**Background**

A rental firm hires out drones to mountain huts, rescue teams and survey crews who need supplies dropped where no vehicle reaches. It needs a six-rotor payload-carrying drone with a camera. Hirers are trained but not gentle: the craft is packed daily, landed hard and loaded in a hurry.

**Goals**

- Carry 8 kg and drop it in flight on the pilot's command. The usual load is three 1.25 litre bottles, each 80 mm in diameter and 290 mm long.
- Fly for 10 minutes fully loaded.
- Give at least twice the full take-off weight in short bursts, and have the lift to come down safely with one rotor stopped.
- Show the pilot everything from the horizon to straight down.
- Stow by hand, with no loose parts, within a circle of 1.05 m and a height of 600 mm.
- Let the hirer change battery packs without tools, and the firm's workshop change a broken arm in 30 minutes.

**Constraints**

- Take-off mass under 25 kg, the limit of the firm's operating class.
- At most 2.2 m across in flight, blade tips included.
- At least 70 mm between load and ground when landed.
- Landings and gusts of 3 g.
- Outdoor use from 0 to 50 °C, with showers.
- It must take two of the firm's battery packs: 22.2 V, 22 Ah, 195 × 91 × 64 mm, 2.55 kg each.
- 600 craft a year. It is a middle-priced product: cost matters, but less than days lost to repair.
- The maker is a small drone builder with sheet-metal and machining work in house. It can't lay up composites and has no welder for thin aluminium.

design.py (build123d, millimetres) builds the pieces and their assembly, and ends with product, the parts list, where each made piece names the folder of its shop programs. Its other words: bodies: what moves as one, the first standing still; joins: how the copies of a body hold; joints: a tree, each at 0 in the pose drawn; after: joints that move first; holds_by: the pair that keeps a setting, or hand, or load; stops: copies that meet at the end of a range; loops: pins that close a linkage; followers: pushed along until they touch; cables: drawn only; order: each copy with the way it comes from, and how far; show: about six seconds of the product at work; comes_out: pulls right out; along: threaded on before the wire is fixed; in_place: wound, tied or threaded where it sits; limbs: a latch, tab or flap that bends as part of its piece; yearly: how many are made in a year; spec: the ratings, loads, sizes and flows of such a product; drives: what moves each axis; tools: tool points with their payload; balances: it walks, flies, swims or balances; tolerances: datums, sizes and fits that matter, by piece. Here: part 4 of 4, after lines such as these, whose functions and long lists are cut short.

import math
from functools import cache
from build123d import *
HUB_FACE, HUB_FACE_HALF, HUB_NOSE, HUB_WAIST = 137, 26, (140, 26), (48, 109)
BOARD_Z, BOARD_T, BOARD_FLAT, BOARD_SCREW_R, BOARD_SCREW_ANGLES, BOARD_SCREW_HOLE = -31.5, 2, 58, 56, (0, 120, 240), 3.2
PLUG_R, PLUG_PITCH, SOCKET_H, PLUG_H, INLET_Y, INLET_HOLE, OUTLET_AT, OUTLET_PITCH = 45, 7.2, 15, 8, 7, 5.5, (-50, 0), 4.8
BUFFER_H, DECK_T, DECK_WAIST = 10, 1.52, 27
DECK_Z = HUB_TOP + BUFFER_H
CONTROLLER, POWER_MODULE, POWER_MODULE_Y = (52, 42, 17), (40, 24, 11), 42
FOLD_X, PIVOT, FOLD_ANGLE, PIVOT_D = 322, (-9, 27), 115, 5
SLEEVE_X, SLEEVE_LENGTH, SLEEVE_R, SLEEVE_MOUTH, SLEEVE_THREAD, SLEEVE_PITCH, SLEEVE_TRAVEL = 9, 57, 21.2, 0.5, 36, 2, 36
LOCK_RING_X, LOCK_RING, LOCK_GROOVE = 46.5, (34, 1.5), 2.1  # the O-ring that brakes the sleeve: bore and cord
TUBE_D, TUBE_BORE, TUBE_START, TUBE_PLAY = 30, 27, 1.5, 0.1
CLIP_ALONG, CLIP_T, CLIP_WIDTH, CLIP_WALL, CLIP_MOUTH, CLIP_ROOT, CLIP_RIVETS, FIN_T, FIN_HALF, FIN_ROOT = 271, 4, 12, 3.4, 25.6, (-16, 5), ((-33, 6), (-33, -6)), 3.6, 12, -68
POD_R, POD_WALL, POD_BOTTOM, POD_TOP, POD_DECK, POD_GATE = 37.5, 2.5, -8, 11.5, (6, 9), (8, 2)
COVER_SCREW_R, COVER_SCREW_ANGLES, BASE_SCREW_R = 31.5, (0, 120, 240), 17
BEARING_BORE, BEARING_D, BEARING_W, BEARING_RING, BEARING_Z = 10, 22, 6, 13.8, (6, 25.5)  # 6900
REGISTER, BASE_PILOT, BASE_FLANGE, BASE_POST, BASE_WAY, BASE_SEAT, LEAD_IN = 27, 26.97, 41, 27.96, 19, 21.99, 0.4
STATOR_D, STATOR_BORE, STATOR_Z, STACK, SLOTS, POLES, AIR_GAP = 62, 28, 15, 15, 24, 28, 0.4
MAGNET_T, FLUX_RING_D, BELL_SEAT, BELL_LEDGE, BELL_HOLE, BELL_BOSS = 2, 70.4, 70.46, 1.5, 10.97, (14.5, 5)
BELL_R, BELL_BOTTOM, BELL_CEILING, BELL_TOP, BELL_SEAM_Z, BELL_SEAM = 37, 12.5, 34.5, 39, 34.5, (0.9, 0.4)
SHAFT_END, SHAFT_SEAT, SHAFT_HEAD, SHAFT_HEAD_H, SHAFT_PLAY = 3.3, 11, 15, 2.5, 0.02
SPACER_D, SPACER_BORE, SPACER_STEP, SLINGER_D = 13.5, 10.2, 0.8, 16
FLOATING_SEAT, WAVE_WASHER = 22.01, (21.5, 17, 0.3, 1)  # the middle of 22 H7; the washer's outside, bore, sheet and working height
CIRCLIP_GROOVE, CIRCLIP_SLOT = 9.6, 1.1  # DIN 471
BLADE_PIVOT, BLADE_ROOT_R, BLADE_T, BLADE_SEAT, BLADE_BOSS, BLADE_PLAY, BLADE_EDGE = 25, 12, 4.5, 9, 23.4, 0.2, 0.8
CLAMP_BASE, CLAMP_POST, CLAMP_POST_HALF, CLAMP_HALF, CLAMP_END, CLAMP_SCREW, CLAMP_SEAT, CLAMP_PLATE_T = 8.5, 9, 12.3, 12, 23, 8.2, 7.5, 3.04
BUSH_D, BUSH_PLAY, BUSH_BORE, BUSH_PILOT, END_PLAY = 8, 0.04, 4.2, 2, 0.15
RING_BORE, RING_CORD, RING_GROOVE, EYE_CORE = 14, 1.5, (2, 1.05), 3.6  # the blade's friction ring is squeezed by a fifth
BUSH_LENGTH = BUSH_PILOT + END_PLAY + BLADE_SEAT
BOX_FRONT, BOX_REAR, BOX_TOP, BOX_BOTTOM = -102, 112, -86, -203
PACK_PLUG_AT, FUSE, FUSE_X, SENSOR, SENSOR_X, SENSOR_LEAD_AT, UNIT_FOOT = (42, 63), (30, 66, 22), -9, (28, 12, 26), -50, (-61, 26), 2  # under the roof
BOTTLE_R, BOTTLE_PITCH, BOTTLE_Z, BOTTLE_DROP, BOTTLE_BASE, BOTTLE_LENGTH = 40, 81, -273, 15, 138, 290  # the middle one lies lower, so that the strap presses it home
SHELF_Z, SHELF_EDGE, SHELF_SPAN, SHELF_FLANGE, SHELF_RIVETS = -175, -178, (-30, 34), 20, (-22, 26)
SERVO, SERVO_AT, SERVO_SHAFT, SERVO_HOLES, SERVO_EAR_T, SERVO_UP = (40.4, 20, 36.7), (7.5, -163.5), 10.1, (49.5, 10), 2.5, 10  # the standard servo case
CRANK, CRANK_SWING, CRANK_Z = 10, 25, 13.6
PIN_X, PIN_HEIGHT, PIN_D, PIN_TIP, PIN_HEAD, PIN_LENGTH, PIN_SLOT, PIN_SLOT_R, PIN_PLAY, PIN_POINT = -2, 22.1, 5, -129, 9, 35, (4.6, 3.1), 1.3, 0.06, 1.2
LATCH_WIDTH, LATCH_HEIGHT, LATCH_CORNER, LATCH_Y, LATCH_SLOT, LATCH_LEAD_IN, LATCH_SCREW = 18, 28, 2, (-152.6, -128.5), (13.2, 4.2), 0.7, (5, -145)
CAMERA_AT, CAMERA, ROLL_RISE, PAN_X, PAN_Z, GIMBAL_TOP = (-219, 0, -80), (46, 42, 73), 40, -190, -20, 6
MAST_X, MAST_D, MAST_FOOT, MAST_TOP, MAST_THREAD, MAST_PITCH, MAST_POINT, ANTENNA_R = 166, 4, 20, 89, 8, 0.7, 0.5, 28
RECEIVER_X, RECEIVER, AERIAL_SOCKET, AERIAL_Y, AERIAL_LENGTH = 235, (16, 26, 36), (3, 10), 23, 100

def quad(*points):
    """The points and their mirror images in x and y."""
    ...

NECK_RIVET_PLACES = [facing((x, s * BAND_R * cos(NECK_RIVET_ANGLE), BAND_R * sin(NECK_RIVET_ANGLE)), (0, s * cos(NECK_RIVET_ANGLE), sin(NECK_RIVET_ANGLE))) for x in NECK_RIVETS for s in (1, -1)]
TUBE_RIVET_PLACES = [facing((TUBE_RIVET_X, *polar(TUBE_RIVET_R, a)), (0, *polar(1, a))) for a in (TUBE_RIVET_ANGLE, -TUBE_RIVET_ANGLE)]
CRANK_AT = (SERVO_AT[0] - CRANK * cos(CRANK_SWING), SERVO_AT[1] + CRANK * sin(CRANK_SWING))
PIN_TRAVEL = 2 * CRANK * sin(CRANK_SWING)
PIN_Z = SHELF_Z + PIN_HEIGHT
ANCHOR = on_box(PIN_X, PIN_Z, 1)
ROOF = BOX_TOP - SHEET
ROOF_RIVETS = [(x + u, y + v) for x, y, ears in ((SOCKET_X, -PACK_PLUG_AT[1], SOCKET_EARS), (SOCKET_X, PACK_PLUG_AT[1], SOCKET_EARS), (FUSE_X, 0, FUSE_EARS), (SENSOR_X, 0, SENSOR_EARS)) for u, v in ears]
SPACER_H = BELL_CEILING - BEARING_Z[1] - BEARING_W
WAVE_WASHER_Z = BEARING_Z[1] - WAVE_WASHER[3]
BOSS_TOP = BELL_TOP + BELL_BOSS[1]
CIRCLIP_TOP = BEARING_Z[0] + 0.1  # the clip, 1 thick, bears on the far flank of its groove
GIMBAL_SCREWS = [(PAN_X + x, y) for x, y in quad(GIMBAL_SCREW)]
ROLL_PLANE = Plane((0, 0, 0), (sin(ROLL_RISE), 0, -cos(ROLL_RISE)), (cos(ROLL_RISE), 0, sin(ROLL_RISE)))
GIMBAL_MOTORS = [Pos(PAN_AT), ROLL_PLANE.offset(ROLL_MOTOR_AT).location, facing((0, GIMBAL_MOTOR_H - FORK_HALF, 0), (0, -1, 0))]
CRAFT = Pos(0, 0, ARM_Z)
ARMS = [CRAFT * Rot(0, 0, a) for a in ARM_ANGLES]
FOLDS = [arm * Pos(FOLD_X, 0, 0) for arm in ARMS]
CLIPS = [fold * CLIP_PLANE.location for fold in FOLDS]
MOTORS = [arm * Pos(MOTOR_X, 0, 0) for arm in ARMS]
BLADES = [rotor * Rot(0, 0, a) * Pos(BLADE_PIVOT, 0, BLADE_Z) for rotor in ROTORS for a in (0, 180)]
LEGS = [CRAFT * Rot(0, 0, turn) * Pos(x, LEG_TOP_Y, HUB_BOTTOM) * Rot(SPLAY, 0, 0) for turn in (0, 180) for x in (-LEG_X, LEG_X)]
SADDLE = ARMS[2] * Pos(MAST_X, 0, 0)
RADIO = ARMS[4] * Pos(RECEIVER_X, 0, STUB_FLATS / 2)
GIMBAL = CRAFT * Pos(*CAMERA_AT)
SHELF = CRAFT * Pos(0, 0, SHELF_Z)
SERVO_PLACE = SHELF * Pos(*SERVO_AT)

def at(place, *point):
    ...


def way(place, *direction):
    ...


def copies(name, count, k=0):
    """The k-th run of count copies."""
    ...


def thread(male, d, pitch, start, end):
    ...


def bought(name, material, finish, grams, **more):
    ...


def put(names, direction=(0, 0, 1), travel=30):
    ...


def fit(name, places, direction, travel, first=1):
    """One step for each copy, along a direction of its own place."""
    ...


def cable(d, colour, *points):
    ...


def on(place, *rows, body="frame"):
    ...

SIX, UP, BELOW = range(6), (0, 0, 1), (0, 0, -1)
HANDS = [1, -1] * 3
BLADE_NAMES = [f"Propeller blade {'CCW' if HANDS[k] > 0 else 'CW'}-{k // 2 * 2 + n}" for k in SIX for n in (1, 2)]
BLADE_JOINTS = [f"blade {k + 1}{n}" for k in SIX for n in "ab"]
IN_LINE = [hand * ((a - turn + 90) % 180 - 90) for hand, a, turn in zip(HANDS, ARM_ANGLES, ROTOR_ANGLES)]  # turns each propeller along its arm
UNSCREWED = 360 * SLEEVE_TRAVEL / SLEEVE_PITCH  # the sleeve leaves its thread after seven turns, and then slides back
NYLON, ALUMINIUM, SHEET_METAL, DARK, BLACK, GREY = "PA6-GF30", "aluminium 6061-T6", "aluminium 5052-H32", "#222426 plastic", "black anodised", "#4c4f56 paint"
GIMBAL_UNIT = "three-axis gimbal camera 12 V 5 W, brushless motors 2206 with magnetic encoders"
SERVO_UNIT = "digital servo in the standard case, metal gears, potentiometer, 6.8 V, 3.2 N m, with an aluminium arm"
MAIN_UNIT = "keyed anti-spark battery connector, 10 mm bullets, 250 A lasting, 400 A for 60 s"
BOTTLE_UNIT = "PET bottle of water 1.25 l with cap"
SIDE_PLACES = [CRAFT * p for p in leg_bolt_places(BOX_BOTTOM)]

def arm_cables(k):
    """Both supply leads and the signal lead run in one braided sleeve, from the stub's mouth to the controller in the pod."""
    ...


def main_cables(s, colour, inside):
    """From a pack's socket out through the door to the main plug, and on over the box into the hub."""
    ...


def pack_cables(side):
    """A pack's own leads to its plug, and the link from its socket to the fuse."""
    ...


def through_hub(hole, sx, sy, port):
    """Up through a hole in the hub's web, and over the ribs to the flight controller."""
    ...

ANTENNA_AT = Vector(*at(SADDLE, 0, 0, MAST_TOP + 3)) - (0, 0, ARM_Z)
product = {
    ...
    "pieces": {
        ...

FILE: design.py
        "Circlip": bought("shaft circlip DIN 471 10 x 1, groove 9.6 x 1.1", "spring steel", "blackened spring steel", 0.43),
        "Blade screw, thread lock": {"bought": "ISO7380 M4x20", "finish": "blackened steel"},  # class 10.9
        "Friction ring": {"bought": f"ORING {RING_BORE}x{RING_CORD}", "material": "rubber EPDM"},
        "Sleeve O-ring": {"bought": f"ORING {LOCK_RING[0]}x{LOCK_RING[1]}", "material": "rubber EPDM"},
        "Sealing washer": {"bought": "NYLON M3"},
        "Battery pack": bought("lithium polymer battery pack 6S 22.2 V 22 Ah 25C, with protection board, balancer and thermistor", "lithium polymer", "#c9ccd2 plastic", 2550),
        "Main fuse": bought("bolt-down fuse 250 A 58 V, slow, in a covered holder", "PA6, copper", "black plastic", 55),
        "Current sensor": bought("Hall current sensor 400 A 5 V, with a 12 mm opening", "PBT", "black plastic", 25),
        "Hoop liner": bought("self-adhesive felt tape 25 x 1, 310 long", "felt", "black fabric", 2, flexible=True),
        "Battery strap": bought("hook-and-loop strap 20 mm", "fabric", "black fabric", 12),
        "Main plug": bought(MAIN_UNIT, "PA6, brass", "#2a2aa8 plastic", 30),
        "Main socket": bought(MAIN_UNIT, "PA6, brass", "#2a2aa8 plastic", 30),
        "Pack plug": bought(f"plug of a {MAIN_UNIT}", "PA6, brass", "#2a2aa8 plastic", 30),
        "Pack socket": bought(f"flanged socket of a {MAIN_UNIT}", "PA6, brass", "#2a2aa8 plastic", 32),
        "Arm socket": bought("XT60 board socket 60 A", "PA6, brass", "yellow plastic", 4),
        "Arm plug": bought("XT60 plug 60 A", "PA6, brass", "yellow plastic", 4),
        "Arm fuse": bought("surface-mount fuse 60 A 75 V", "FR4, copper", "white plastic", 2),
        "Flight controller": bought("flight controller 5 V 3 W with IMU and barometer, on an adhesive pad", "aluminium", "dark grey paint", 75),
        "Power module": bought("power module 60 V in, 5 V 3 A, 6.8 V 3 A and 12 V 2 A out, with fuse", "aluminium", "dark grey paint", 35),
        "Status lamp": bought("LED status lamp 5 V 0.5 W", "PC", "clear", 8),
        "GNSS antenna": bought("GNSS antenna and compass 5 V", "ASA", "white plastic", 35, threads=[thread(False, MAST_D, MAST_PITCH, (0, 0, -MAST_THREAD), (0, 0, 0))]),
        "Radio receiver": bought("radio air unit 2.4 GHz 12 V 4 W: control receiver, telemetry and video transmitter, on an adhesive pad", "aluminium", "black paint", 35,
                                 threads=[thread(True, 6.35, 0.706, (RECEIVER[0] / 2, *AERIAL_SOCKET), (RECEIVER[0] / 2 + 7, *AERIAL_SOCKET))]),
        "Radio aerial": bought("dipole aerial 2.4 GHz 3 dBi with an SMA elbow plug", "TPU, brass", "black plastic", 12, threads=[thread(False, 6.35, 0.706, (0, 0, 0), (5.5, 0, 0))]),
        "Release servo": bought(SERVO_UNIT, "aluminium", "#d8282c paint", 59),
        "Servo horn": bought(SERVO_UNIT, "aluminium", "aluminium", 3, threads=[thread(False, 3, 0.5, (CRANK, 0, CRANK_Z), (CRANK, 0, CRANK_Z + 3))]),
        "Crank pin": bought("slotted headless screw with shank ISO 2342 M3 x 12, stainless, with thread lock", "stainless steel 303", "stainless steel", 0.62, threads=[thread(True, 3, 0.5, (0, 0, 0), (0, 0, 3))]),
        "Gimbal base": bought(GIMBAL_UNIT, "aluminium", "black paint", 28, threads=[thread(False, 3, 0.5, (x - CAMERA_AT[0], y, GIMBAL_TOP - CAMERA_AT[2]), (x - CAMERA_AT[0], y, GIMBAL_TOP - CAMERA_AT[2] - 8)) for x, y in GIMBAL_SCREWS]),
        "Gimbal yoke": bought(GIMBAL_UNIT, "aluminium", "black paint", 12),
        "Gimbal fork": bought(GIMBAL_UNIT, "aluminium", "black paint", 18),
        "Camera head": bought(GIMBAL_UNIT, "PC-ABS", DARK, 90),
        "Camera lens": bought(GIMBAL_UNIT, "glass", "#10141c plastic", 8),
        "Gimbal motor stator": bought(GIMBAL_UNIT, "steel, copper", "black paint", 17),
        "Gimbal motor rotor": bought(GIMBAL_UNIT, "steel", "black paint", 11),
        "Release strap": bought("polyester webbing strap 20 mm with sewn eye, 300 long", "fabric", "black fabric", 6, flexible=True),
        "Anchor strap": bought("polyester webbing strap 20 mm with sewn eye, 300 long", "fabric", "black fabric", 6, flexible=True),
        "Buckle": bought("double ladder buckle for 20 mm webbing", "steel", "black paint", 22),
        "Water bottle": bought(BOTTLE_UNIT, "PET", "clear", 1270, prop=True),
        "Bottle cap": bought(BOTTLE_UNIT, "HDPE", "#7fb0e8 plastic", 2, prop=True),
        "Rubber buffer": bought("silicone gel mount 10 x 10 M4, two studs 10 mm, 1 N/mm axial, 0.3 N/mm shear", "silicone", "black rubber", 3.4, threads=[thread(True, 4, 0.7, (0, 0, z), (0, 0, z + 10)) for z in (-10, BUFFER_H)]),
        "Grommet": bought("rubber sealing grommet for a 30 mm hole, two 7.5 mm cables, 2 mm panel", "rubber", "black rubber", 7, flexible=True),
        "Fold grommet": bought("slit rubber grommet for a 19 mm hole, 9 mm cable, 2 mm panel", "rubber", "black rubber", 2, flexible=True),
        "Roof grommet": bought("rubber grommet for an 8 mm hole, 3 mm cable, 1.5 mm panel", "rubber", "black rubber", 0.4, flexible=True),
        "Pod grommet": bought("oval rubber grommet with one flange, for a 22 x 12 hole", "rubber", "black rubber", 0.7, flexible=True),
        "Door grommet": bought("U-shaped rubber grommet for a 22 x 14 notch, 1.5 mm panel", "rubber", "black rubber", 0.8, flexible=True),
        "Lead tie": bought("cable tie 4.8 x 200, nylon, 220 N", "PA66, UV-stabilised", "black plastic", 0.6, flexible=True),
        "Skid plug": bought("ribbed tube end plug for tube 17.5 x 2.5", "LDPE", "black plastic", 1.2),
        "Hinge rivet": bought("blind rivet ISO 15977 4 x 10", "aluminium", "aluminium", 0.7, set=True),
        "Clip rivet": bought("blind rivet ISO 15977 3.2 x 12", "aluminium", "aluminium", 0.5, set=True),
        "Pod rivet": bought("blind rivet ISO 15983 3.2 x 8", "stainless steel", "stainless steel", 0.9, set=True),  # aluminium would corrode in the carbon tube
        "Tube rivet": bought("blind rivet ISO 15983 3.2 x 8", "stainless steel", "stainless steel", 0.9, set=True),
        "Tee rivet": bought("blind rivet ISO 15977 3.2 x 10", "aluminium", "black paint", 0.45, set=True),
        "Roof rivet": bought("blind rivet ISO 15977 3.2 x 8", "aluminium", "dark grey paint", 0.4, set=True),
        "Box rivet": bought("blind rivet ISO 15977 3.2 x 6", "aluminium", "dark grey paint", 0.34, set=True),
        # The door screws, which come out by hand for each change of packs, are locked by a nylon patch; the mast's threads take thread lock too
        "Door screw, thread lock": bought("knurled thumb screw M3 x 8, with collar, head 12 x 7.5", "stainless steel 303", "stainless steel", 3.6, threads=[thread(True, 3, 0.5, (0, 0, 0), (0, 0, -8))]),
        **{name: {"bought": standard, **({} if standard.startswith(("INSERT", "CLINCH")) else {"finish": "stainless steel"})} for standard, names in {
            "INSERT M3x5": ["Canopy insert"], "INSERT M4x8": ["Insert M4"], "CLINCH M3": ["Door nut"], "CLINCH M4": ["Tray nut", "Hood nut"],
            "ISO4762 M3x8": ["Canopy screw", "Base screw, thread lock", "Cover screw, thread lock", "Latch screw, thread lock"], "ISO4762 M3x12": ["Clamp screw, thread lock"], "ISO4762 M3x16": ["Tee screw", "Saddle screw"],
            "ISO4762 M4x45": ["Stub bolt"], "ISO4762 M5x40": ["Pivot bolt"], "ISO7089 M4": ["Stub washer", "Guide washer"], "ISO7380 M3x8": ["Gimbal screw, thread lock"], "ISO7380 M4x6": ["Anchor screw, thread lock"],
            "ISO7380 M4x10": ["Guide screw, thread lock", "Servo screw"], "ISO7380 M4x25": ["Box bolt, thread lock"], "ISO7380 M4x30": ["Leg bolt"], "ISO7380 M4x45": ["Hinge bolt"],
            "TAPPING 2.9x9.5": ["Board screw"], "TAPPING 3.5x13": ["Belly screw", "Bracket screw"], "TAPPING 4.2x16": ["Socket screw"],
            "ISO10511 M3": ["Tee nut", "Saddle nut"], "ISO10511 M4": ["Stub nut", "Hinge nut", "Leg nut", "Buffer nut", "Servo nut"], "ISO7040 M5": ["Pivot nut"]}.items() for name in names},
    },
    "bodies": {
        "frame": ["Lower hub-1"],
        **{f"arm {k + 1}": [c for name, count in (("Outer hinge", 1), ("Pivot bolt", 1), ("Pivot nut", 1), ("Sleeve O-ring", 1), ("Arm tube", 1), ("Tube rivet", 2), ("Motor pod", 1), ("Pod grommet", 1), ("Pod rivet", 4), ("Motor base", 1), ("Base screw, thread lock", 4), ("Bearing outer ring", 2), ("Wave washer", 1),
                                                  ("Stator", 1), ("Stator windings", 1), ("Speed controller", 1), ("Phase plug", 1), ("Pod cover", 1), ("Cover screw, thread lock", 3), ("Lamp lens", 1)) for c in copies(name, count, k)] for k in SIX},
        **{f"sleeve {k + 1}": copies("Lock sleeve", 1, k) for k in SIX},
        **{f"rotor {k + 1}": [c for name, count in (("Motor bell", 1), ("Magnet ring", 1), ("Motor shaft", 1), ("Bell spacer", 1), ("Circlip", 1), ("Bearing inner ring", 2), ("Propeller clamp", 1), ("Clamp screw, thread lock", 4),
                                                    ("Clamp plate", 1), ("Friction ring", 2), ("Blade bush", 2), ("Blade screw, thread lock", 2)) for c in copies(name, count, k)] for k in SIX},
        **{joint: [name] for joint, name in zip(BLADE_JOINTS, BLADE_NAMES)},
        "gimbal yoke": ["Gimbal yoke-1", "Gimbal motor rotor-1", "Gimbal motor stator-2"],
        "gimbal fork": ["Gimbal fork-1", "Gimbal motor rotor-2", "Gimbal motor stator-3"],
        "camera": ["Camera head-1", "Camera lens-1", "Gimbal motor rotor-3"],
        "horn": ["Servo horn-1", "Crank pin-1"],
        "pin": ["Release pin-1"],
    },
    "joins": [
        *[[c, "Upper hub-1", "press"] for c in copies("Canopy insert", 6) + copies("Insert M4", 4)], ["Insert M4-5", "Mast saddle-1", "press"],  # knurled, and pressed in hot
        # The gaskets, the electronic units, the pads and the mat sit on adhesive pads, and peel off for changing
        ["Canopy gasket-1", "Upper hub-1", "glue"], ["Status lamp-1", "Upper hub-1", "glue"], ["Flight controller-1", "Controller plate-1", "glue"], ["Power module-1", "Controller plate-1", "glue"],
        ["Radio receiver-1", "Arm stub-5", "glue"], ["Mast saddle-1", "Arm stub-3", "clamp"], ["Grommet-1", "Belly cover-1", "snap"], ["Belly gasket-1", "Belly cover-1", "glue"], ["Roof grommet-1", "Box hood-1", "snap"],
        # The plugs are held by their contact springs, and pull out by hand
        *[[f"{a}-{k + 1}", f"{b}-{k + 1}", how] for k in SIX for a, b, how in (
            ("Stub collar", "Arm stub", "press"), ("Inner hinge", "Arm stub", "glue"), ("Arm tube", "Outer hinge", "glue"), ("Arm tube", "Motor pod", "glue"), ("Stator", "Motor base", "glue"), ("Magnet ring", "Motor bell", "glue"),
            ("Motor shaft", "Motor bell", "press"), ("Speed controller", "Pod cover", "glue"), ("Lamp lens", "Pod cover", "glue"), ("Pod grommet", "Motor pod", "glue"), ("Arm plug", "Arm socket", "press"),
            ("Phase plug", "Speed controller", "press"), ("Fold grommet", "Inner hinge", "snap"), ("Circlip", "Motor shaft", "snap"))],
        *[[f"Pack plug-{n}", f"Pack socket-{n}", "press"] for n in (1, 2)],
        *[[c, "Power board-1", "solder"] for c in copies("Arm socket", 6) + copies("Arm fuse", 6)],
        # Both inner rings and the lower outer ring are pressed; the upper outer ring slides, so that the wave washer can preload the pair
        *[[c, f"Motor shaft-{k + 1}", "press"] for k in SIX for c in copies("Bearing inner ring", 2, k)],
        *[[f"Bearing outer ring-{2 * k + 1}", f"Motor base-{k + 1}", "press"] for k in SIX],
        *[[f"Skid tee-{k + 1}", f"Leg-{k + 1}", "clamp"] for k in range(4)],
        *[[f"{name}-{k + 1}", f"Skid-{k // 2 + 1}", "press"] for k in range(4) for name in ("Skid sleeve", "Skid plug")],
        *[[c, host, "press"] for name, count, host in (("Tray nut", 9, "Box tray-1"), ("Hood nut", 4, "Box hood-1"), ("Door nut", 2, "Box door-1")) for c in copies(name, count)],
        ["Battery mat-1", "Box tray-1", "glue"], ["Hoop liner-1", "Battery hoop-1", "glue"], ["Cargo cradle-1", "Box tray-1", "glue"], ["Lead tie-1", "Box hood-1", "tie"],
        ["Door grommet-1", "Box door-1", "glue"], *[[c, host, "glue"] for name, host in (("Pack pad", "Box hood-1"), ("Door pad", "Box door-1")) for c in copies(name, 2)],
        *[["Battery strap-1", c, "tie"] for c in copies("Battery pack", 2)],  # closed by hook and loop, just inside the door
        # Each cargo strap has a sewn eye on its ring and is drawn tight through the buckle. Once the pin is out, the first ring drops with strap and load
        ["Release strap-1", "Strap ring-1", "tie"], ["Anchor strap-1", "Strap ring-2", "tie"], ["Release strap-1", "Buckle-1", "tie"], ["Anchor strap-1", "Buckle-1", "tie"],
    ],
    "joints": [
        *[{"name": f"fold {k + 1}", "type": "hinge", "on": "frame", "moves": f"arm {k + 1}", "at": at(FOLDS[k], *PIVOT), "axis": UP, "range": [0, FOLD_ANGLE], "holds_by": [f"Lock sleeve-{k + 1}", f"Inner hinge-{k + 1}"],
           "after": {**{f"lock {(k + n) % 6 + 1}": UNSCREWED for n in (0, 1)}, **{f"rotor {(k + n) % 6 + 1}": IN_LINE[(k + n) % 6] for n in (0, 1, 2)}, f"fold {(k + 1) % 6 + 1}": 75}} for k in SIX],
        *[{"name": f"lock {k + 1}", "type": "screw", "on": f"arm {k + 1}", "moves": f"sleeve {k + 1}", "at": at(FOLDS[k], SLEEVE_X, 0, 0), "axis": way(FOLDS[k], 1, 0, 0), "pitch": SLEEVE_PITCH, "range": [0, UNSCREWED], "comes_out": True,
           "holds_by": [f"Sleeve O-ring-{k + 1}", f"Lock sleeve-{k + 1}"]} for k in SIX],
        *[{"name": f"rotor {k + 1}", "type": "hinge", "on": f"arm {k + 1}", "moves": f"rotor {k + 1}", "at": at(MOTORS[k], 0, 0, STATOR_Z + STACK / 2), "axis": [0, 0, HANDS[k]]} for k in SIX],
        *[{"name": joint, "type": "hinge", "on": f"rotor {n // 2 + 1}", "moves": joint, "at": at(BLADES[n]), "axis": UP, "range": [-90, 90], "holds_by": [f"Friction ring-{n + 1}", BLADE_NAMES[n]]} for n, joint in enumerate(BLADE_JOINTS)],
        {"name": "camera pan", "type": "hinge", "on": "frame", "moves": "gimbal yoke", "at": at(CRAFT, PAN_X, 0, PAN_Z), "axis": UP, "range": [-150, 150]},
        {"name": "camera roll", "type": "hinge", "on": "gimbal yoke", "moves": "gimbal fork", "at": at(GIMBAL * GIMBAL_MOTORS[1]), "axis": list(ROLL_PLANE.z_dir), "range": [-85, 85]},
        {"name": "camera tilt", "type": "hinge", "on": "gimbal fork", "moves": "camera", "at": at(GIMBAL), "axis": [0, 1, 0], "range": [-90, 90]},
        {"name": "release servo", "type": "hinge", "on": "frame", "moves": "horn", "at": at(SERVO_PLACE, 0, 0, SERVO_UP), "axis": UP, "range": [0, 2 * CRANK_SWING]},
        {"name": "release pin", "type": "slide", "on": "frame", "moves": "pin", "at": at(CRAFT, PIN_X, LATCH_Y[0], PIN_Z), "axis": [0, -1, 0], "range": [0, PIN_TRAVEL]},
    ],
    "loops": [{"type": "slot", "between": ["pin", "horn"], "at": at(SHELF, *CRANK_AT, CRANK_Z + 5), "axis": UP, "along": [1, 0, 0]}],
    "stops": [
        *[{"joint": f"fold {k + 1}", "at": 0, "between": [f"Arm tube-{k + 1}", f"Inner hinge-{k + 1}"]} for k in SIX],
        *[{"joint": f"fold {k + 1}", "at": FOLD_ANGLE, "between": [f"Arm tube-{k + 1}", f"Stowage clip-{(k + 1) % 6 + 1}"]} for k in SIX],
        {"joint": "release pin", "at": 0, "between": ["Release pin-1", "Latch block-1"]},
    ],
    "limbs": [{"name": f"jaw {k + 1}{n}", "of": f"Stowage clip-{k + 1}", "box": [[-TUBE_D / 2 - CLIP_WALL, min(s * CLIP_ROOT[1], s * TUBE_D), -CLIP_WIDTH], [TUBE_D, max(s * CLIP_ROOT[1], s * TUBE_D), CLIP_WIDTH]],
               "at": at(CLIPS[k], CLIP_ROOT[0], s * CLIP_ROOT[1], CLIP_T / 2), "axis": way(CLIPS[k], 0, 0, s), "range": [0, 6]} for k in SIX for n, s in (("a", 1), ("b", -1))],
    "followers": [{"joint": f"jaw {(k + 1) % 6 + 1}{n}", "between": [f"Stowage clip-{(k + 1) % 6 + 1}", f"Arm tube-{k + 1}"], "toward": -1} for k in SIX for n in "ab"],
    "drives": [
        *[{"joint": f"rotor {k + 1}", "by": [f"Stator-{k + 1}", f"Magnet ring-{k + 1}"], "rated": 1.6, "peak": 3.5, "speed": 6200 * 6} for k in SIX],
        *[{"joint": f"camera {axis}", "by": [f"Gimbal motor stator-{k + 1}", f"Gimbal motor rotor-{k + 1}"], "rated": 0.05, "peak": 0.12, "speed": 120} for k, axis in enumerate(("pan", "roll", "tilt"))],
        {"joint": "release servo", "by": ["Release servo-1", "Servo horn-1"], "rated": 1.05, "peak": 3.2, "speed": 350},
    ],
    "tools": [{"on": "Cargo cradle-1", "at": at(CRAFT, 0, 0, BOTTLE_Z - BOTTLE_DROP + BOTTLE_R), "payload_kg": 8}],  # the straps carry the load, and draw it up against the cradle
    # Supply: two 6S packs in series, 44.4 V (50.4 V full), each on its own keyed plug, with the 250 A fuse in the link between their sockets; 6 AWG leads
    #   through the anti-spark plug to the power board. Loaded hover draws 70 to 75 A and full thrust 324 A, which plugs, leads, board and fuse bear for a minute.
    #   The Hall sensor on the minus lead tells the flight controller the current and the charge used; after 10 s it holds the sum to 220 A. Pulling the
    #   plug is the hard stop; the kill switch on the transmitter stops the motors through the radio and the flight controller.
    # Rotors 1 to 6: power board, 60 A fuse, XT60, two 12 AWG wires through the arm to an 80 A controller, MR60, three phase leads to the stator, long enough to lower
    #   the pod's cover by 45 mm; a throttle and ground pair from the flight controller. Each gives 41 N in hover (3700 rpm, 1.1 N m, 12 A) and 114 N at
    #   most (6200 rpm, 54 A). The arm lamps sit on the controllers. No encoders or brakes.
    # Power module, from the board's fused outlet: 5 V 3 A for flight controller, antenna, current sensor and status lamp; 6.8 V 3 A for the release servo;
    #   12 V 2 A for the radio and for the gimbal with its three motors and encoders. These rails pass through the flight controller.
    # The radio takes commands, and sends telemetry and the camera's video, which reaches it by a lead of its own.
    "cables": [
        *[c for k in SIX for c in arm_cables(k)],
        *pack_cables(-1), *pack_cables(1),
        *main_cables(-1, "red", ((-12, -88, -116, 0, -0.6, -0.8), (18, -99, -143, 1, -0.05, -0.45), (72, -100, -184, 1, -0.03, -0.6))),
        *main_cables(1, "black", (*[(SENSOR_X, y, ROOF - SENSOR[2] / 2, 0, -1, 0) for y in (20, -45)], (-30, -93, -123, 0.7, -0.5, -0.5), (10, -103, -154, 1, -0.1, -0.7), (70, -110, -192, 1, 0, -0.25))),
        cable(3, "black", *on(CRAFT, (SENSOR_LEAD_AT[0], SENSOR[1] / 2, ROOF - 20, 0, 1, 0), (*SENSOR_LEAD_AT, ROOF - 2, *UP), (*SENSOR_LEAD_AT, BOX_TOP + 3, *UP), (-71, 58, -56, -0.3, 1, 0.3)), *through_hub(1, -1, 1, 8)),
        *[cable(2, colour, *on(CRAFT, (OUTLET_AT[0], s * OUTLET_PITCH / 2, BOARD_Z + BOARD_T, *UP), (OUTLET_AT[0], 6 + s * 2.5, 10, 0, 0.3, 1), (-POWER_MODULE[0] / 2, POWER_MODULE_Y + s * 2.5, DECK_Z + 7, 1, 0, 0))) for s, colour in ((1, "red"), (-1, "black"))],
        cable(2.5, "black", *on(CRAFT, (0, POWER_MODULE_Y - POWER_MODULE[1] / 2, DECK_Z + 7, 0, -1, 0), (0, CONTROLLER[1] / 2, DECK_Z + 7, 0, -1, 0))),
        cable(3, "black", *on(CRAFT, (PAN_X + 16, -8, -3, 1, 0, 0), (-157, -26, -20, 0.1, -0.2, -1), (-142, -28, -41, 1, 0, 0)), *through_hub(0, -1, -1, 4)),
        cable(3, "black", *on(CRAFT, (ANTENNA_AT.X - ANTENNA_R, ANTENNA_AT.Y, ANTENNA_AT.Z, -1, 0, 0), (ANTENNA_AT.X - ANTENNA_R - 13, ANTENNA_AT.Y - 2, ANTENNA_AT.Z - 14, *BELOW), (-168, 68, 22, 0.35, -0.35, -1), (-152, 48, -22, 0.25, -0.3, -1), (-139, 37, -41, 1, -0.8, 0)), *through_hub(0, -1, 1, 4)),
        cable(3, "black", *on(CRAFT, (HUB_NOSE[0] + 4, 0, -10, *BELOW), (HUB_NOSE[0] + 4, 2, -27, *BELOW), (136, 15, -41, -0.6, 1, 0)), *through_hub(0, 1, 1, 4)),
        cable(3, "black", *on(CRAFT, (6, RECEIVER[0] / 2 - RECEIVER_X, 22, 0, 1, 0), (30, -172, 12, 0.6, 1, -0.5), (72, -122, -36, 0.4, 1, -0.6), (80, -102, -42, 0.15, 1, 0)), *through_hub(1, 1, -1, 6)),
        cable(3, "black", *on(CRAFT, (PAN_X + 16, -13, -3, 1, 0, 0), (-158, -33, -20, 0.2, -0.4, -1), (-128, -56, -36, 1, -0.9, 0), (-84, -108, -33, 1, -1, 0.1), (-30, -172, 2, 0.6, -1, 0.6), (-6, RECEIVER[0] / 2 - RECEIVER_X, 22, 0, -1, 0))),
        cable(3, "black", *on(CRAFT, (SERVO_AT[0] - SERVO_SHAFT, SERVO_AT[1], SHELF_Z + SERVO_UP - SERVO[2] + 4, -1, 0, 0), (-13, -153, -196, 0, 1, 0.1), (-2, -142.5, -194, 1, 0, 0.1), (26, -139, -190, 1, 0.2, 0.3), (38, -132, -174, 0, 0.29, 1),
                              (38, -124, -152, 0, 0.29, 1), (38, -108, -100, 0, 0.29, 1), (34, -101, BOX_TOP + 3, -0.5, 0.6, 0.6), (14, -86, BOX_TOP + 5, -1, 0.4, 0), (-45, -76, -72, -1, 0, 0.45)), *through_hub(1, -1, -1, 8)),
    ],
    "order": [
        {"put": ["Lower hub-1"]}, put(copies("Arm stub", 6), UP, 25),
        {"group": "upper hub", "steps": [{"put": ["Upper hub-1"]}, put(copies("Canopy insert", 6) + copies("Insert M4", 4))]}, put("@upper hub", UP, 25),
        put(copies("Stub washer", 12), UP, 10), put(copies("Stub bolt", 12), UP, 50), put(copies("Stub washer", 12, 1), BELOW, 12), put(copies("Stub nut", 12), BELOW, 10),
        *fit("Stub collar", ARMS, (1, 0, 0), 180),
        {"group": "saddle", "steps": [{"put": ["Mast saddle-1"]}, put("Insert M4-5")]},
        put("@saddle", way(SADDLE, 1, 0, 0), 160), put("Saddle screw-1", way(SADDLE, 0, 1, 0), 20), put("Saddle nut-1", way(SADDLE, 0, -1, 0), 10),
        *[step for k, fold in enumerate(FOLDS) for step in (
            put(f"Inner hinge-{k + 1}", way(fold, 1, 0, 0), 50), put(f"Hinge bolt-{k + 1}", way(fold, 0, -1, 0), 50), put(f"Hinge nut-{k + 1}", way(fold, 0, 1, 0), 10), put(f"Hinge rivet-{k + 1}", way(fold, 0, -1, 0), 15),
            put(f"Fold grommet-{k + 1}", way(fold, 1, 0, 0), 50), put(f"Stowage clip-{k + 1}", way(CLIPS[k], *UP), 10), put(copies("Clip rivet", 2, k), way(CLIPS[k], *UP), 15))],

        *[step for k, (fold, motor) in enumerate(zip(FOLDS, MOTORS)) for step in (
            {"group": f"bell {k + 1}", "steps": [
                {"put": [f"Motor bell-{k + 1}"]}, put(f"Magnet ring-{k + 1}", BELOW, 20), put(f"Motor shaft-{k + 1}", UP, 45),  # then balanced to G 6.3 with putty on its ledge
                put(f"Bell spacer-{k + 1}", BELOW, 35), put([f"Bearing {ring} ring-{2 * k + 2}" for ring in ("outer", "inner")], BELOW, 30)]},  # pressed by its inner ring, with the shaft's head on the anvil
            {"group": f"motor {k + 1}", "steps": [
                {"put": [f"Motor base-{k + 1}"]}, put([f"Bearing {ring} ring-{2 * k + 1}" for ring in ("outer", "inner")], BELOW, 10),
                put([f"Stator-{k + 1}", f"Stator windings-{k + 1}"], UP, 25), put(f"Wave washer-{k + 1}", UP, 10),
                put(f"@bell {k + 1}", UP, 35), put(f"Circlip-{k + 1}", BELOW, 5)]},  # a cupped anvil backs the lower inner ring, and stops the shaft's end
            {"group": f"cover {k + 1}", "steps": [{"put": [f"Pod cover-{k + 1}"]}, put(f"Speed controller-{k + 1}", UP, 10), put(f"Lamp lens-{k + 1}", BELOW, 10),
                                                  put(f"Phase plug-{k + 1}", way(fold, 1, 0, 0), 9)]},  # it hangs on the motor's leads, and is plugged in under the open pod
            {"group": f"pod {k + 1}", "steps": [{"put": [f"Motor pod-{k + 1}"]}, put(f"Pod grommet-{k + 1}", way(fold, -1, 0, 0), 55)]},
            {"group": f"arm {k + 1}", "steps": [
                {"put": [f"Outer hinge-{k + 1}"]}, put(f"Sleeve O-ring-{k + 1}", way(fold, 1, 0, 0), 25), put(f"Arm tube-{k + 1}", way(fold, 1, 0, 0), 70),
                *fit("Tube rivet", [fold * p for p in TUBE_RIVET_PLACES], UP, 12, 2 * k + 1), put(f"Lock sleeve-{k + 1}", way(fold, 1, 0, 0), 335), put(f"@pod {k + 1}", way(fold, 1, 0, 0), 50),
                *fit("Pod rivet", [motor * p for p in NECK_RIVET_PLACES], UP, 12, 4 * k + 1),
                put(f"@motor {k + 1}", UP, 15), put(copies("Base screw, thread lock", 4, k), BELOW, 25), put(f"@cover {k + 1}", BELOW, 15), put(copies("Cover screw, thread lock", 3, k), BELOW, 12)]},
            put(f"@arm {k + 1}", way(fold, 1, 0, 0), 50))],  # with its harness drawn through and its grommet round it, and the sleeve run back until the pivot bolt is in
        put(copies("Pivot bolt", 6), UP, 45), put(copies("Pivot nut", 6), BELOW, 10),
        {"group": "board", "steps": [{"put": ["Power board-1"]}, put(copies("Arm socket", 6) + copies("Arm fuse", 6), UP, 5)]},
        {"group": "belly", "steps": [{"put": ["Belly cover-1"]}, put("Grommet-1", BELOW, 8), put("Belly gasket-1", UP, 5), put("@board", UP, 12), put(copies("Board screw", 3), UP, 12)]},
        put("@belly", BELOW, 15), put(copies("Belly screw", 4), BELOW, 15), put(copies("Arm plug", 6), UP, 45),
        put(copies("Rubber buffer", 4), UP, 15), put("Controller plate-1", UP, 15), put(copies("Buffer nut", 4), UP, 12), put(["Flight controller-1", "Power module-1"], UP, 10),
        {"group": "radio", "steps": [{"put": ["Radio receiver-1"]}, put("Radio aerial-1", way(RADIO, 1, 0, 0), 10)]},
        put("Status lamp-1", (1, 0, 0), 10), put("@radio", UP, 100), put("Antenna mast-1", UP, 12), put("GNSS antenna-1", UP, 12),
        put("Camera bracket-1", BELOW, 10), put(copies("Bracket screw", 2), BELOW, 15),
        put(["Gimbal base-1", "Gimbal yoke-1", "Gimbal fork-1", "Camera head-1", "Camera lens-1", *copies("Gimbal motor stator", 3), *copies("Gimbal motor rotor", 3)], BELOW, 40), put(copies("Gimbal screw, thread lock", 2), UP, 12),
        put(copies("Leg socket", 4), BELOW, 10), put(copies("Socket screw", 16), BELOW, 18),
        *fit("Leg", LEGS, BELOW, 50), *fit("Leg bolt", LEGS, (0, 1, 0), 35), *fit("Leg nut", LEGS, (0, -1, 0), 10),
        {"group": "hood", "steps": [{"put": ["Box hood-1"]}, *fit("Hood nut", SIDE_PLACES, BELOW, 5), put("Roof grommet-1", UP, 8), put(copies("Pack pad", 2), (1, 0, 0), 10),
                                    put(["Main fuse-1", "Current sensor-1", *copies("Pack socket", 2)], BELOW, 30), put(copies("Roof rivet", len(ROOF_RIVETS)), UP, 10)]},
        {"group": "hoop", "steps": [{"put": ["Battery hoop-1"]}, put("Hoop liner-1", BELOW, 70)]},
        {"group": "box", "steps": [{"put": ["Box tray-1"]}, *fit("Tray nut", SIDE_PLACES * 2 + SIDE_PLACES[:1], BELOW, 5), put("Battery mat-1", UP, 10),
                                   put("@hoop", (1, 0, 0), 200), put(copies("Box rivet", 14)[10:], BELOW, 10), put("@hood", (-1, 0, 0), 220), put(copies("Box rivet", 6), (-1, 0, 0), 10)]},
        put("@box", BELOW, 60), *fit("Box bolt, thread lock", SIDE_PLACES * 2, UP, 28),
        *fit("Guide bar", SIDE_PLACES, UP, 5), put("Strap ring-2", way(ANCHOR, *UP), 5), *fit("Guide washer", SIDE_PLACES, UP, 5), *fit("Guide screw, thread lock", SIDE_PLACES, UP, 12), put("Anchor screw, thread lock-1", way(ANCHOR, *UP), 10),
        put("Servo shelf-1", (0, -1, 0), 30), *fit("Box rivet", SIDE_PLACES[2:], UP, 10, 7),
        put(["Release servo-1", "Servo horn-1"], UP, 30), put(copies("Servo screw", 2), UP, 10), put(copies("Servo nut", 2), BELOW, 10),
        put("Latch block-1", UP, 30), put(copies("Latch screw, thread lock", 2), BELOW, 10), put("Strap ring-1", BELOW, 35), put("Release pin-1", (0, -1, 0), 26), put("Crank pin-1", UP, 15),
        *[step for n, s in enumerate((1, -1)) for step in (
            {"group": f"skid {n + 1}", "steps": [{"put": [f"Skid-{n + 1}"]}, *[put(f"Skid tee-{2 * n + m + 1}", (s * (2 * m - 1), 0, 0), 200) for m in (0, 1)], put(copies("Tee rivet", 2, n), way(LEGS[2 * n], 0, -1, 0), 12),
                                                 *[put(f"{name}-{2 * n + m + 1}", (1 - 2 * m, 0, 0), travel) for name, travel in (("Skid sleeve", 125), ("Skid plug", 15)) for m in (0, 1)]]},
            put(f"@skid {n + 1}", way(LEGS[2 * n], *BELOW), 30), put(copies("Tee screw", 4, n), way(LEGS[2 * n], 0, 1, 0), 20), put(copies("Tee nut", 4, n), way(LEGS[2 * n], 0, -1, 0), 10))],
        put("Canopy gasket-1", UP, 40), put("Canopy-1", UP, 40), put(copies("Sealing washer", 6), UP, 35), put(copies("Canopy screw", 6), UP, 35),
        put(copies("Propeller clamp", 6), UP, 10), put(copies("Clamp screw, thread lock", 24), UP, 22), put(copies("Blade bush", 12), UP, 10), put(copies("Friction ring", 12), UP, 12),
        put(BLADE_NAMES, UP, 20), put(copies("Clamp plate", 6), UP, 10), put(copies("Blade screw, thread lock", 12), UP, 24),  # the blades are paired by weight, within 0.05 g
        {"put": ["Lead tie-1"], "in_place": "threaded"},
        {"group": "door", "steps": [{"put": ["Box door-1"]}, *fit("Door nut", SIDE_PLACES[1:3], BELOW, 5), put("Door grommet-1", BELOW, 22),
                                    put("Door tab-1", (1, 0, 0), 10), put(copies("Box rivet", 2, 4), (1, 0, 0), 10), put(copies("Door pad", 2), (-1, 0, 0), 10)]},
        put(copies("Battery pack", 2), (1, 0, 0), 215), {"put": ["Battery strap-1"], "in_place": "threaded"}, put(copies("Pack plug", 2), (1, 0, 0), 75),  # the strap lies open in its slots beforehand
        put("@door", (1, 0, 0), 30), *fit("Door screw, thread lock", SIDE_PLACES[1:3], UP, 10), put(["Main plug-1", "Main socket-1"], (1, 0, 0), 30),
        put("Cargo cradle-1", BELOW, 60), *[put([f"Water bottle-{n}", f"Bottle cap-{n}"], BELOW, 50) for n in (1, 2, 3)],
        {"put": ["Release strap-1", "Anchor strap-1"], "in_place": "threaded"}, {"put": ["Buckle-1"], "along": "Anchor strap-1"},
    ],
    "show": [
        {"move": {**{f"rotor {k + 1}": 1080 for k in SIX}, "camera pan": 60, "camera tilt": -30}, "seconds": 1.5, "steady": True},
        {"move": {**{f"rotor {k + 1}": 2520 for k in SIX}, "camera pan": -60, "camera roll": 30}, "seconds": 2, "steady": True},
        {"move": {**{f"rotor {k + 1}": 3600 for k in SIX}, "camera pan": 0, "camera roll": 0, "camera tilt": -90}, "seconds": 1.5, "steady": True},
        {"move": {**{f"rotor {k + 1}": 4320 for k in SIX}, "release servo": 2 * CRANK_SWING}, "seconds": 1, "steady": True},
    ],
    "tolerances": {  # the lengths of the rotor's stack add up to 0.18 either way, and the wave washer takes 0.4
        "Motor base": {"general": "ISO 2768-mK", "datums": [[BASE_FLANGE / 2 - 1, 0, POD_DECK[1]], [BASE_PILOT / 2, 0, BEARING_Z[0] + 1.5]],
                       "features": [*[{"at": [d / 2, 0, z + BEARING_W / 2], "size": "JS7", "ra": 0.8} for d, z in zip((BASE_SEAT, FLOATING_SEAT), BEARING_Z)],
                                    *[{"at": [d / 2, 0, z], "size": "h7"} for d, z in ((BASE_PILOT, BEARING_Z[0] + 1.5), (BASE_POST, STATOR_Z + STACK / 2))],
                                    *[{"at": [BASE_WAY / 2 + 0.5, 0, z], "place": 0.03} for z in (BEARING_Z[0] + BEARING_W, WAVE_WASHER_Z)]]},
        "Motor shaft": {"general": "ISO 2768-mK", "datums": [[SHAFT_SEAT / 2 + 1, 0, BOSS_TOP], [BEARING_BORE / 2, 0, STATOR_Z]],
                        "features": [{"at": [BEARING_BORE / 2, 0, STATOR_Z], "size": "js5", "ra": 0.4}, {"at": [SHAFT_SEAT / 2, 0, BELL_TOP], "size": "js6", "ra": 0.4},
                                     {"at": [(SHAFT_HEAD - SHAFT_PLAY) / 2, 0, BOSS_TOP + 1], "size": "h7"}, {"at": [(CIRCLIP_GROOVE + BEARING_BORE) / 4, 0, CIRCLIP_TOP - CIRCLIP_SLOT], "place": 0.04}]},
        "Motor bell": {"general": "ISO 2768-mK", "datums": [[BELL_BOSS[0] / 2 - 0.9, 0, BOSS_TOP], [BELL_HOLE / 2, 0, BELL_TOP]],
                       "features": [{"at": [BELL_HOLE / 2, 0, BELL_TOP], "size": "H7", "ra": 0.8}, {"at": [BELL_BOSS[0] / 2, 0, BELL_CEILING], "place": 0.05}]},
        "Bell spacer": {"general": "ISO 2768-mK", "datums": [[SPACER_D / 2 - 0.5, 0, 0]], "features": [{"at": [SPACER_D / 2, 0, SPACER_H], "place": 0.03}]},
        "Motor pod": {"general": "ISO 2768-mK", "datums": [[BASE_SCREW_R, 0, POD_DECK[1]], [REGISTER / 2, 0, sum(POD_DECK) / 2]], "features": [{"at": [REGISTER / 2, 0, sum(POD_DECK) / 2], "size": "H8"}]},
        "Blade bush": {"general": "ISO 2768-mK", "datums": [[BUSH_BORE / 2 + 0.7, 0, 0]], "features": [{"at": [BUSH_BORE / 2 + 0.7, 0, BUSH_LENGTH], "place": 0.03}]},
        "Propeller clamp": {"general": "ISO 2768-mK", "datums": [[CLAMP_END - 7, 0, CLAMP_BASE], [SHAFT_HEAD / 2, 0, CLAMP_BASE]],
                            "features": [{"at": [SHAFT_HEAD / 2, 0, CLAMP_BASE], "size": "H7"}, *[{"at": [x, BUSH_D / 2 - 1, CLAMP_BASE - BUSH_PILOT], "place": 0.03} for x, _ in quad((BLADE_PIVOT, 0))]]},
    },
    "spec": {
        "grams": 16800,
        "volts": 44.4, "watts": 3300, "run_hours": 0.17, "use": "outdoor", "celsius": [0, 50],
        "loads": [{"on": "Motor pod-1", "newtons": 165, "way": UP, "at": at(MOTORS[0], 0, 0, POD_DECK[1])}, {"on": "Strap ring-1", "newtons": 120, "way": BELOW}],  # an arm's proof load; half the payload at 3 g
        "work": [{"drive": "release servo", "by": "motor", "out": "release pin", "travel": PIN_TRAVEL, "newtons": 91, "rated": 1050}],  # the dry pin's friction under a strap drawn to 80 N, once it has left the far cheek
    },
}
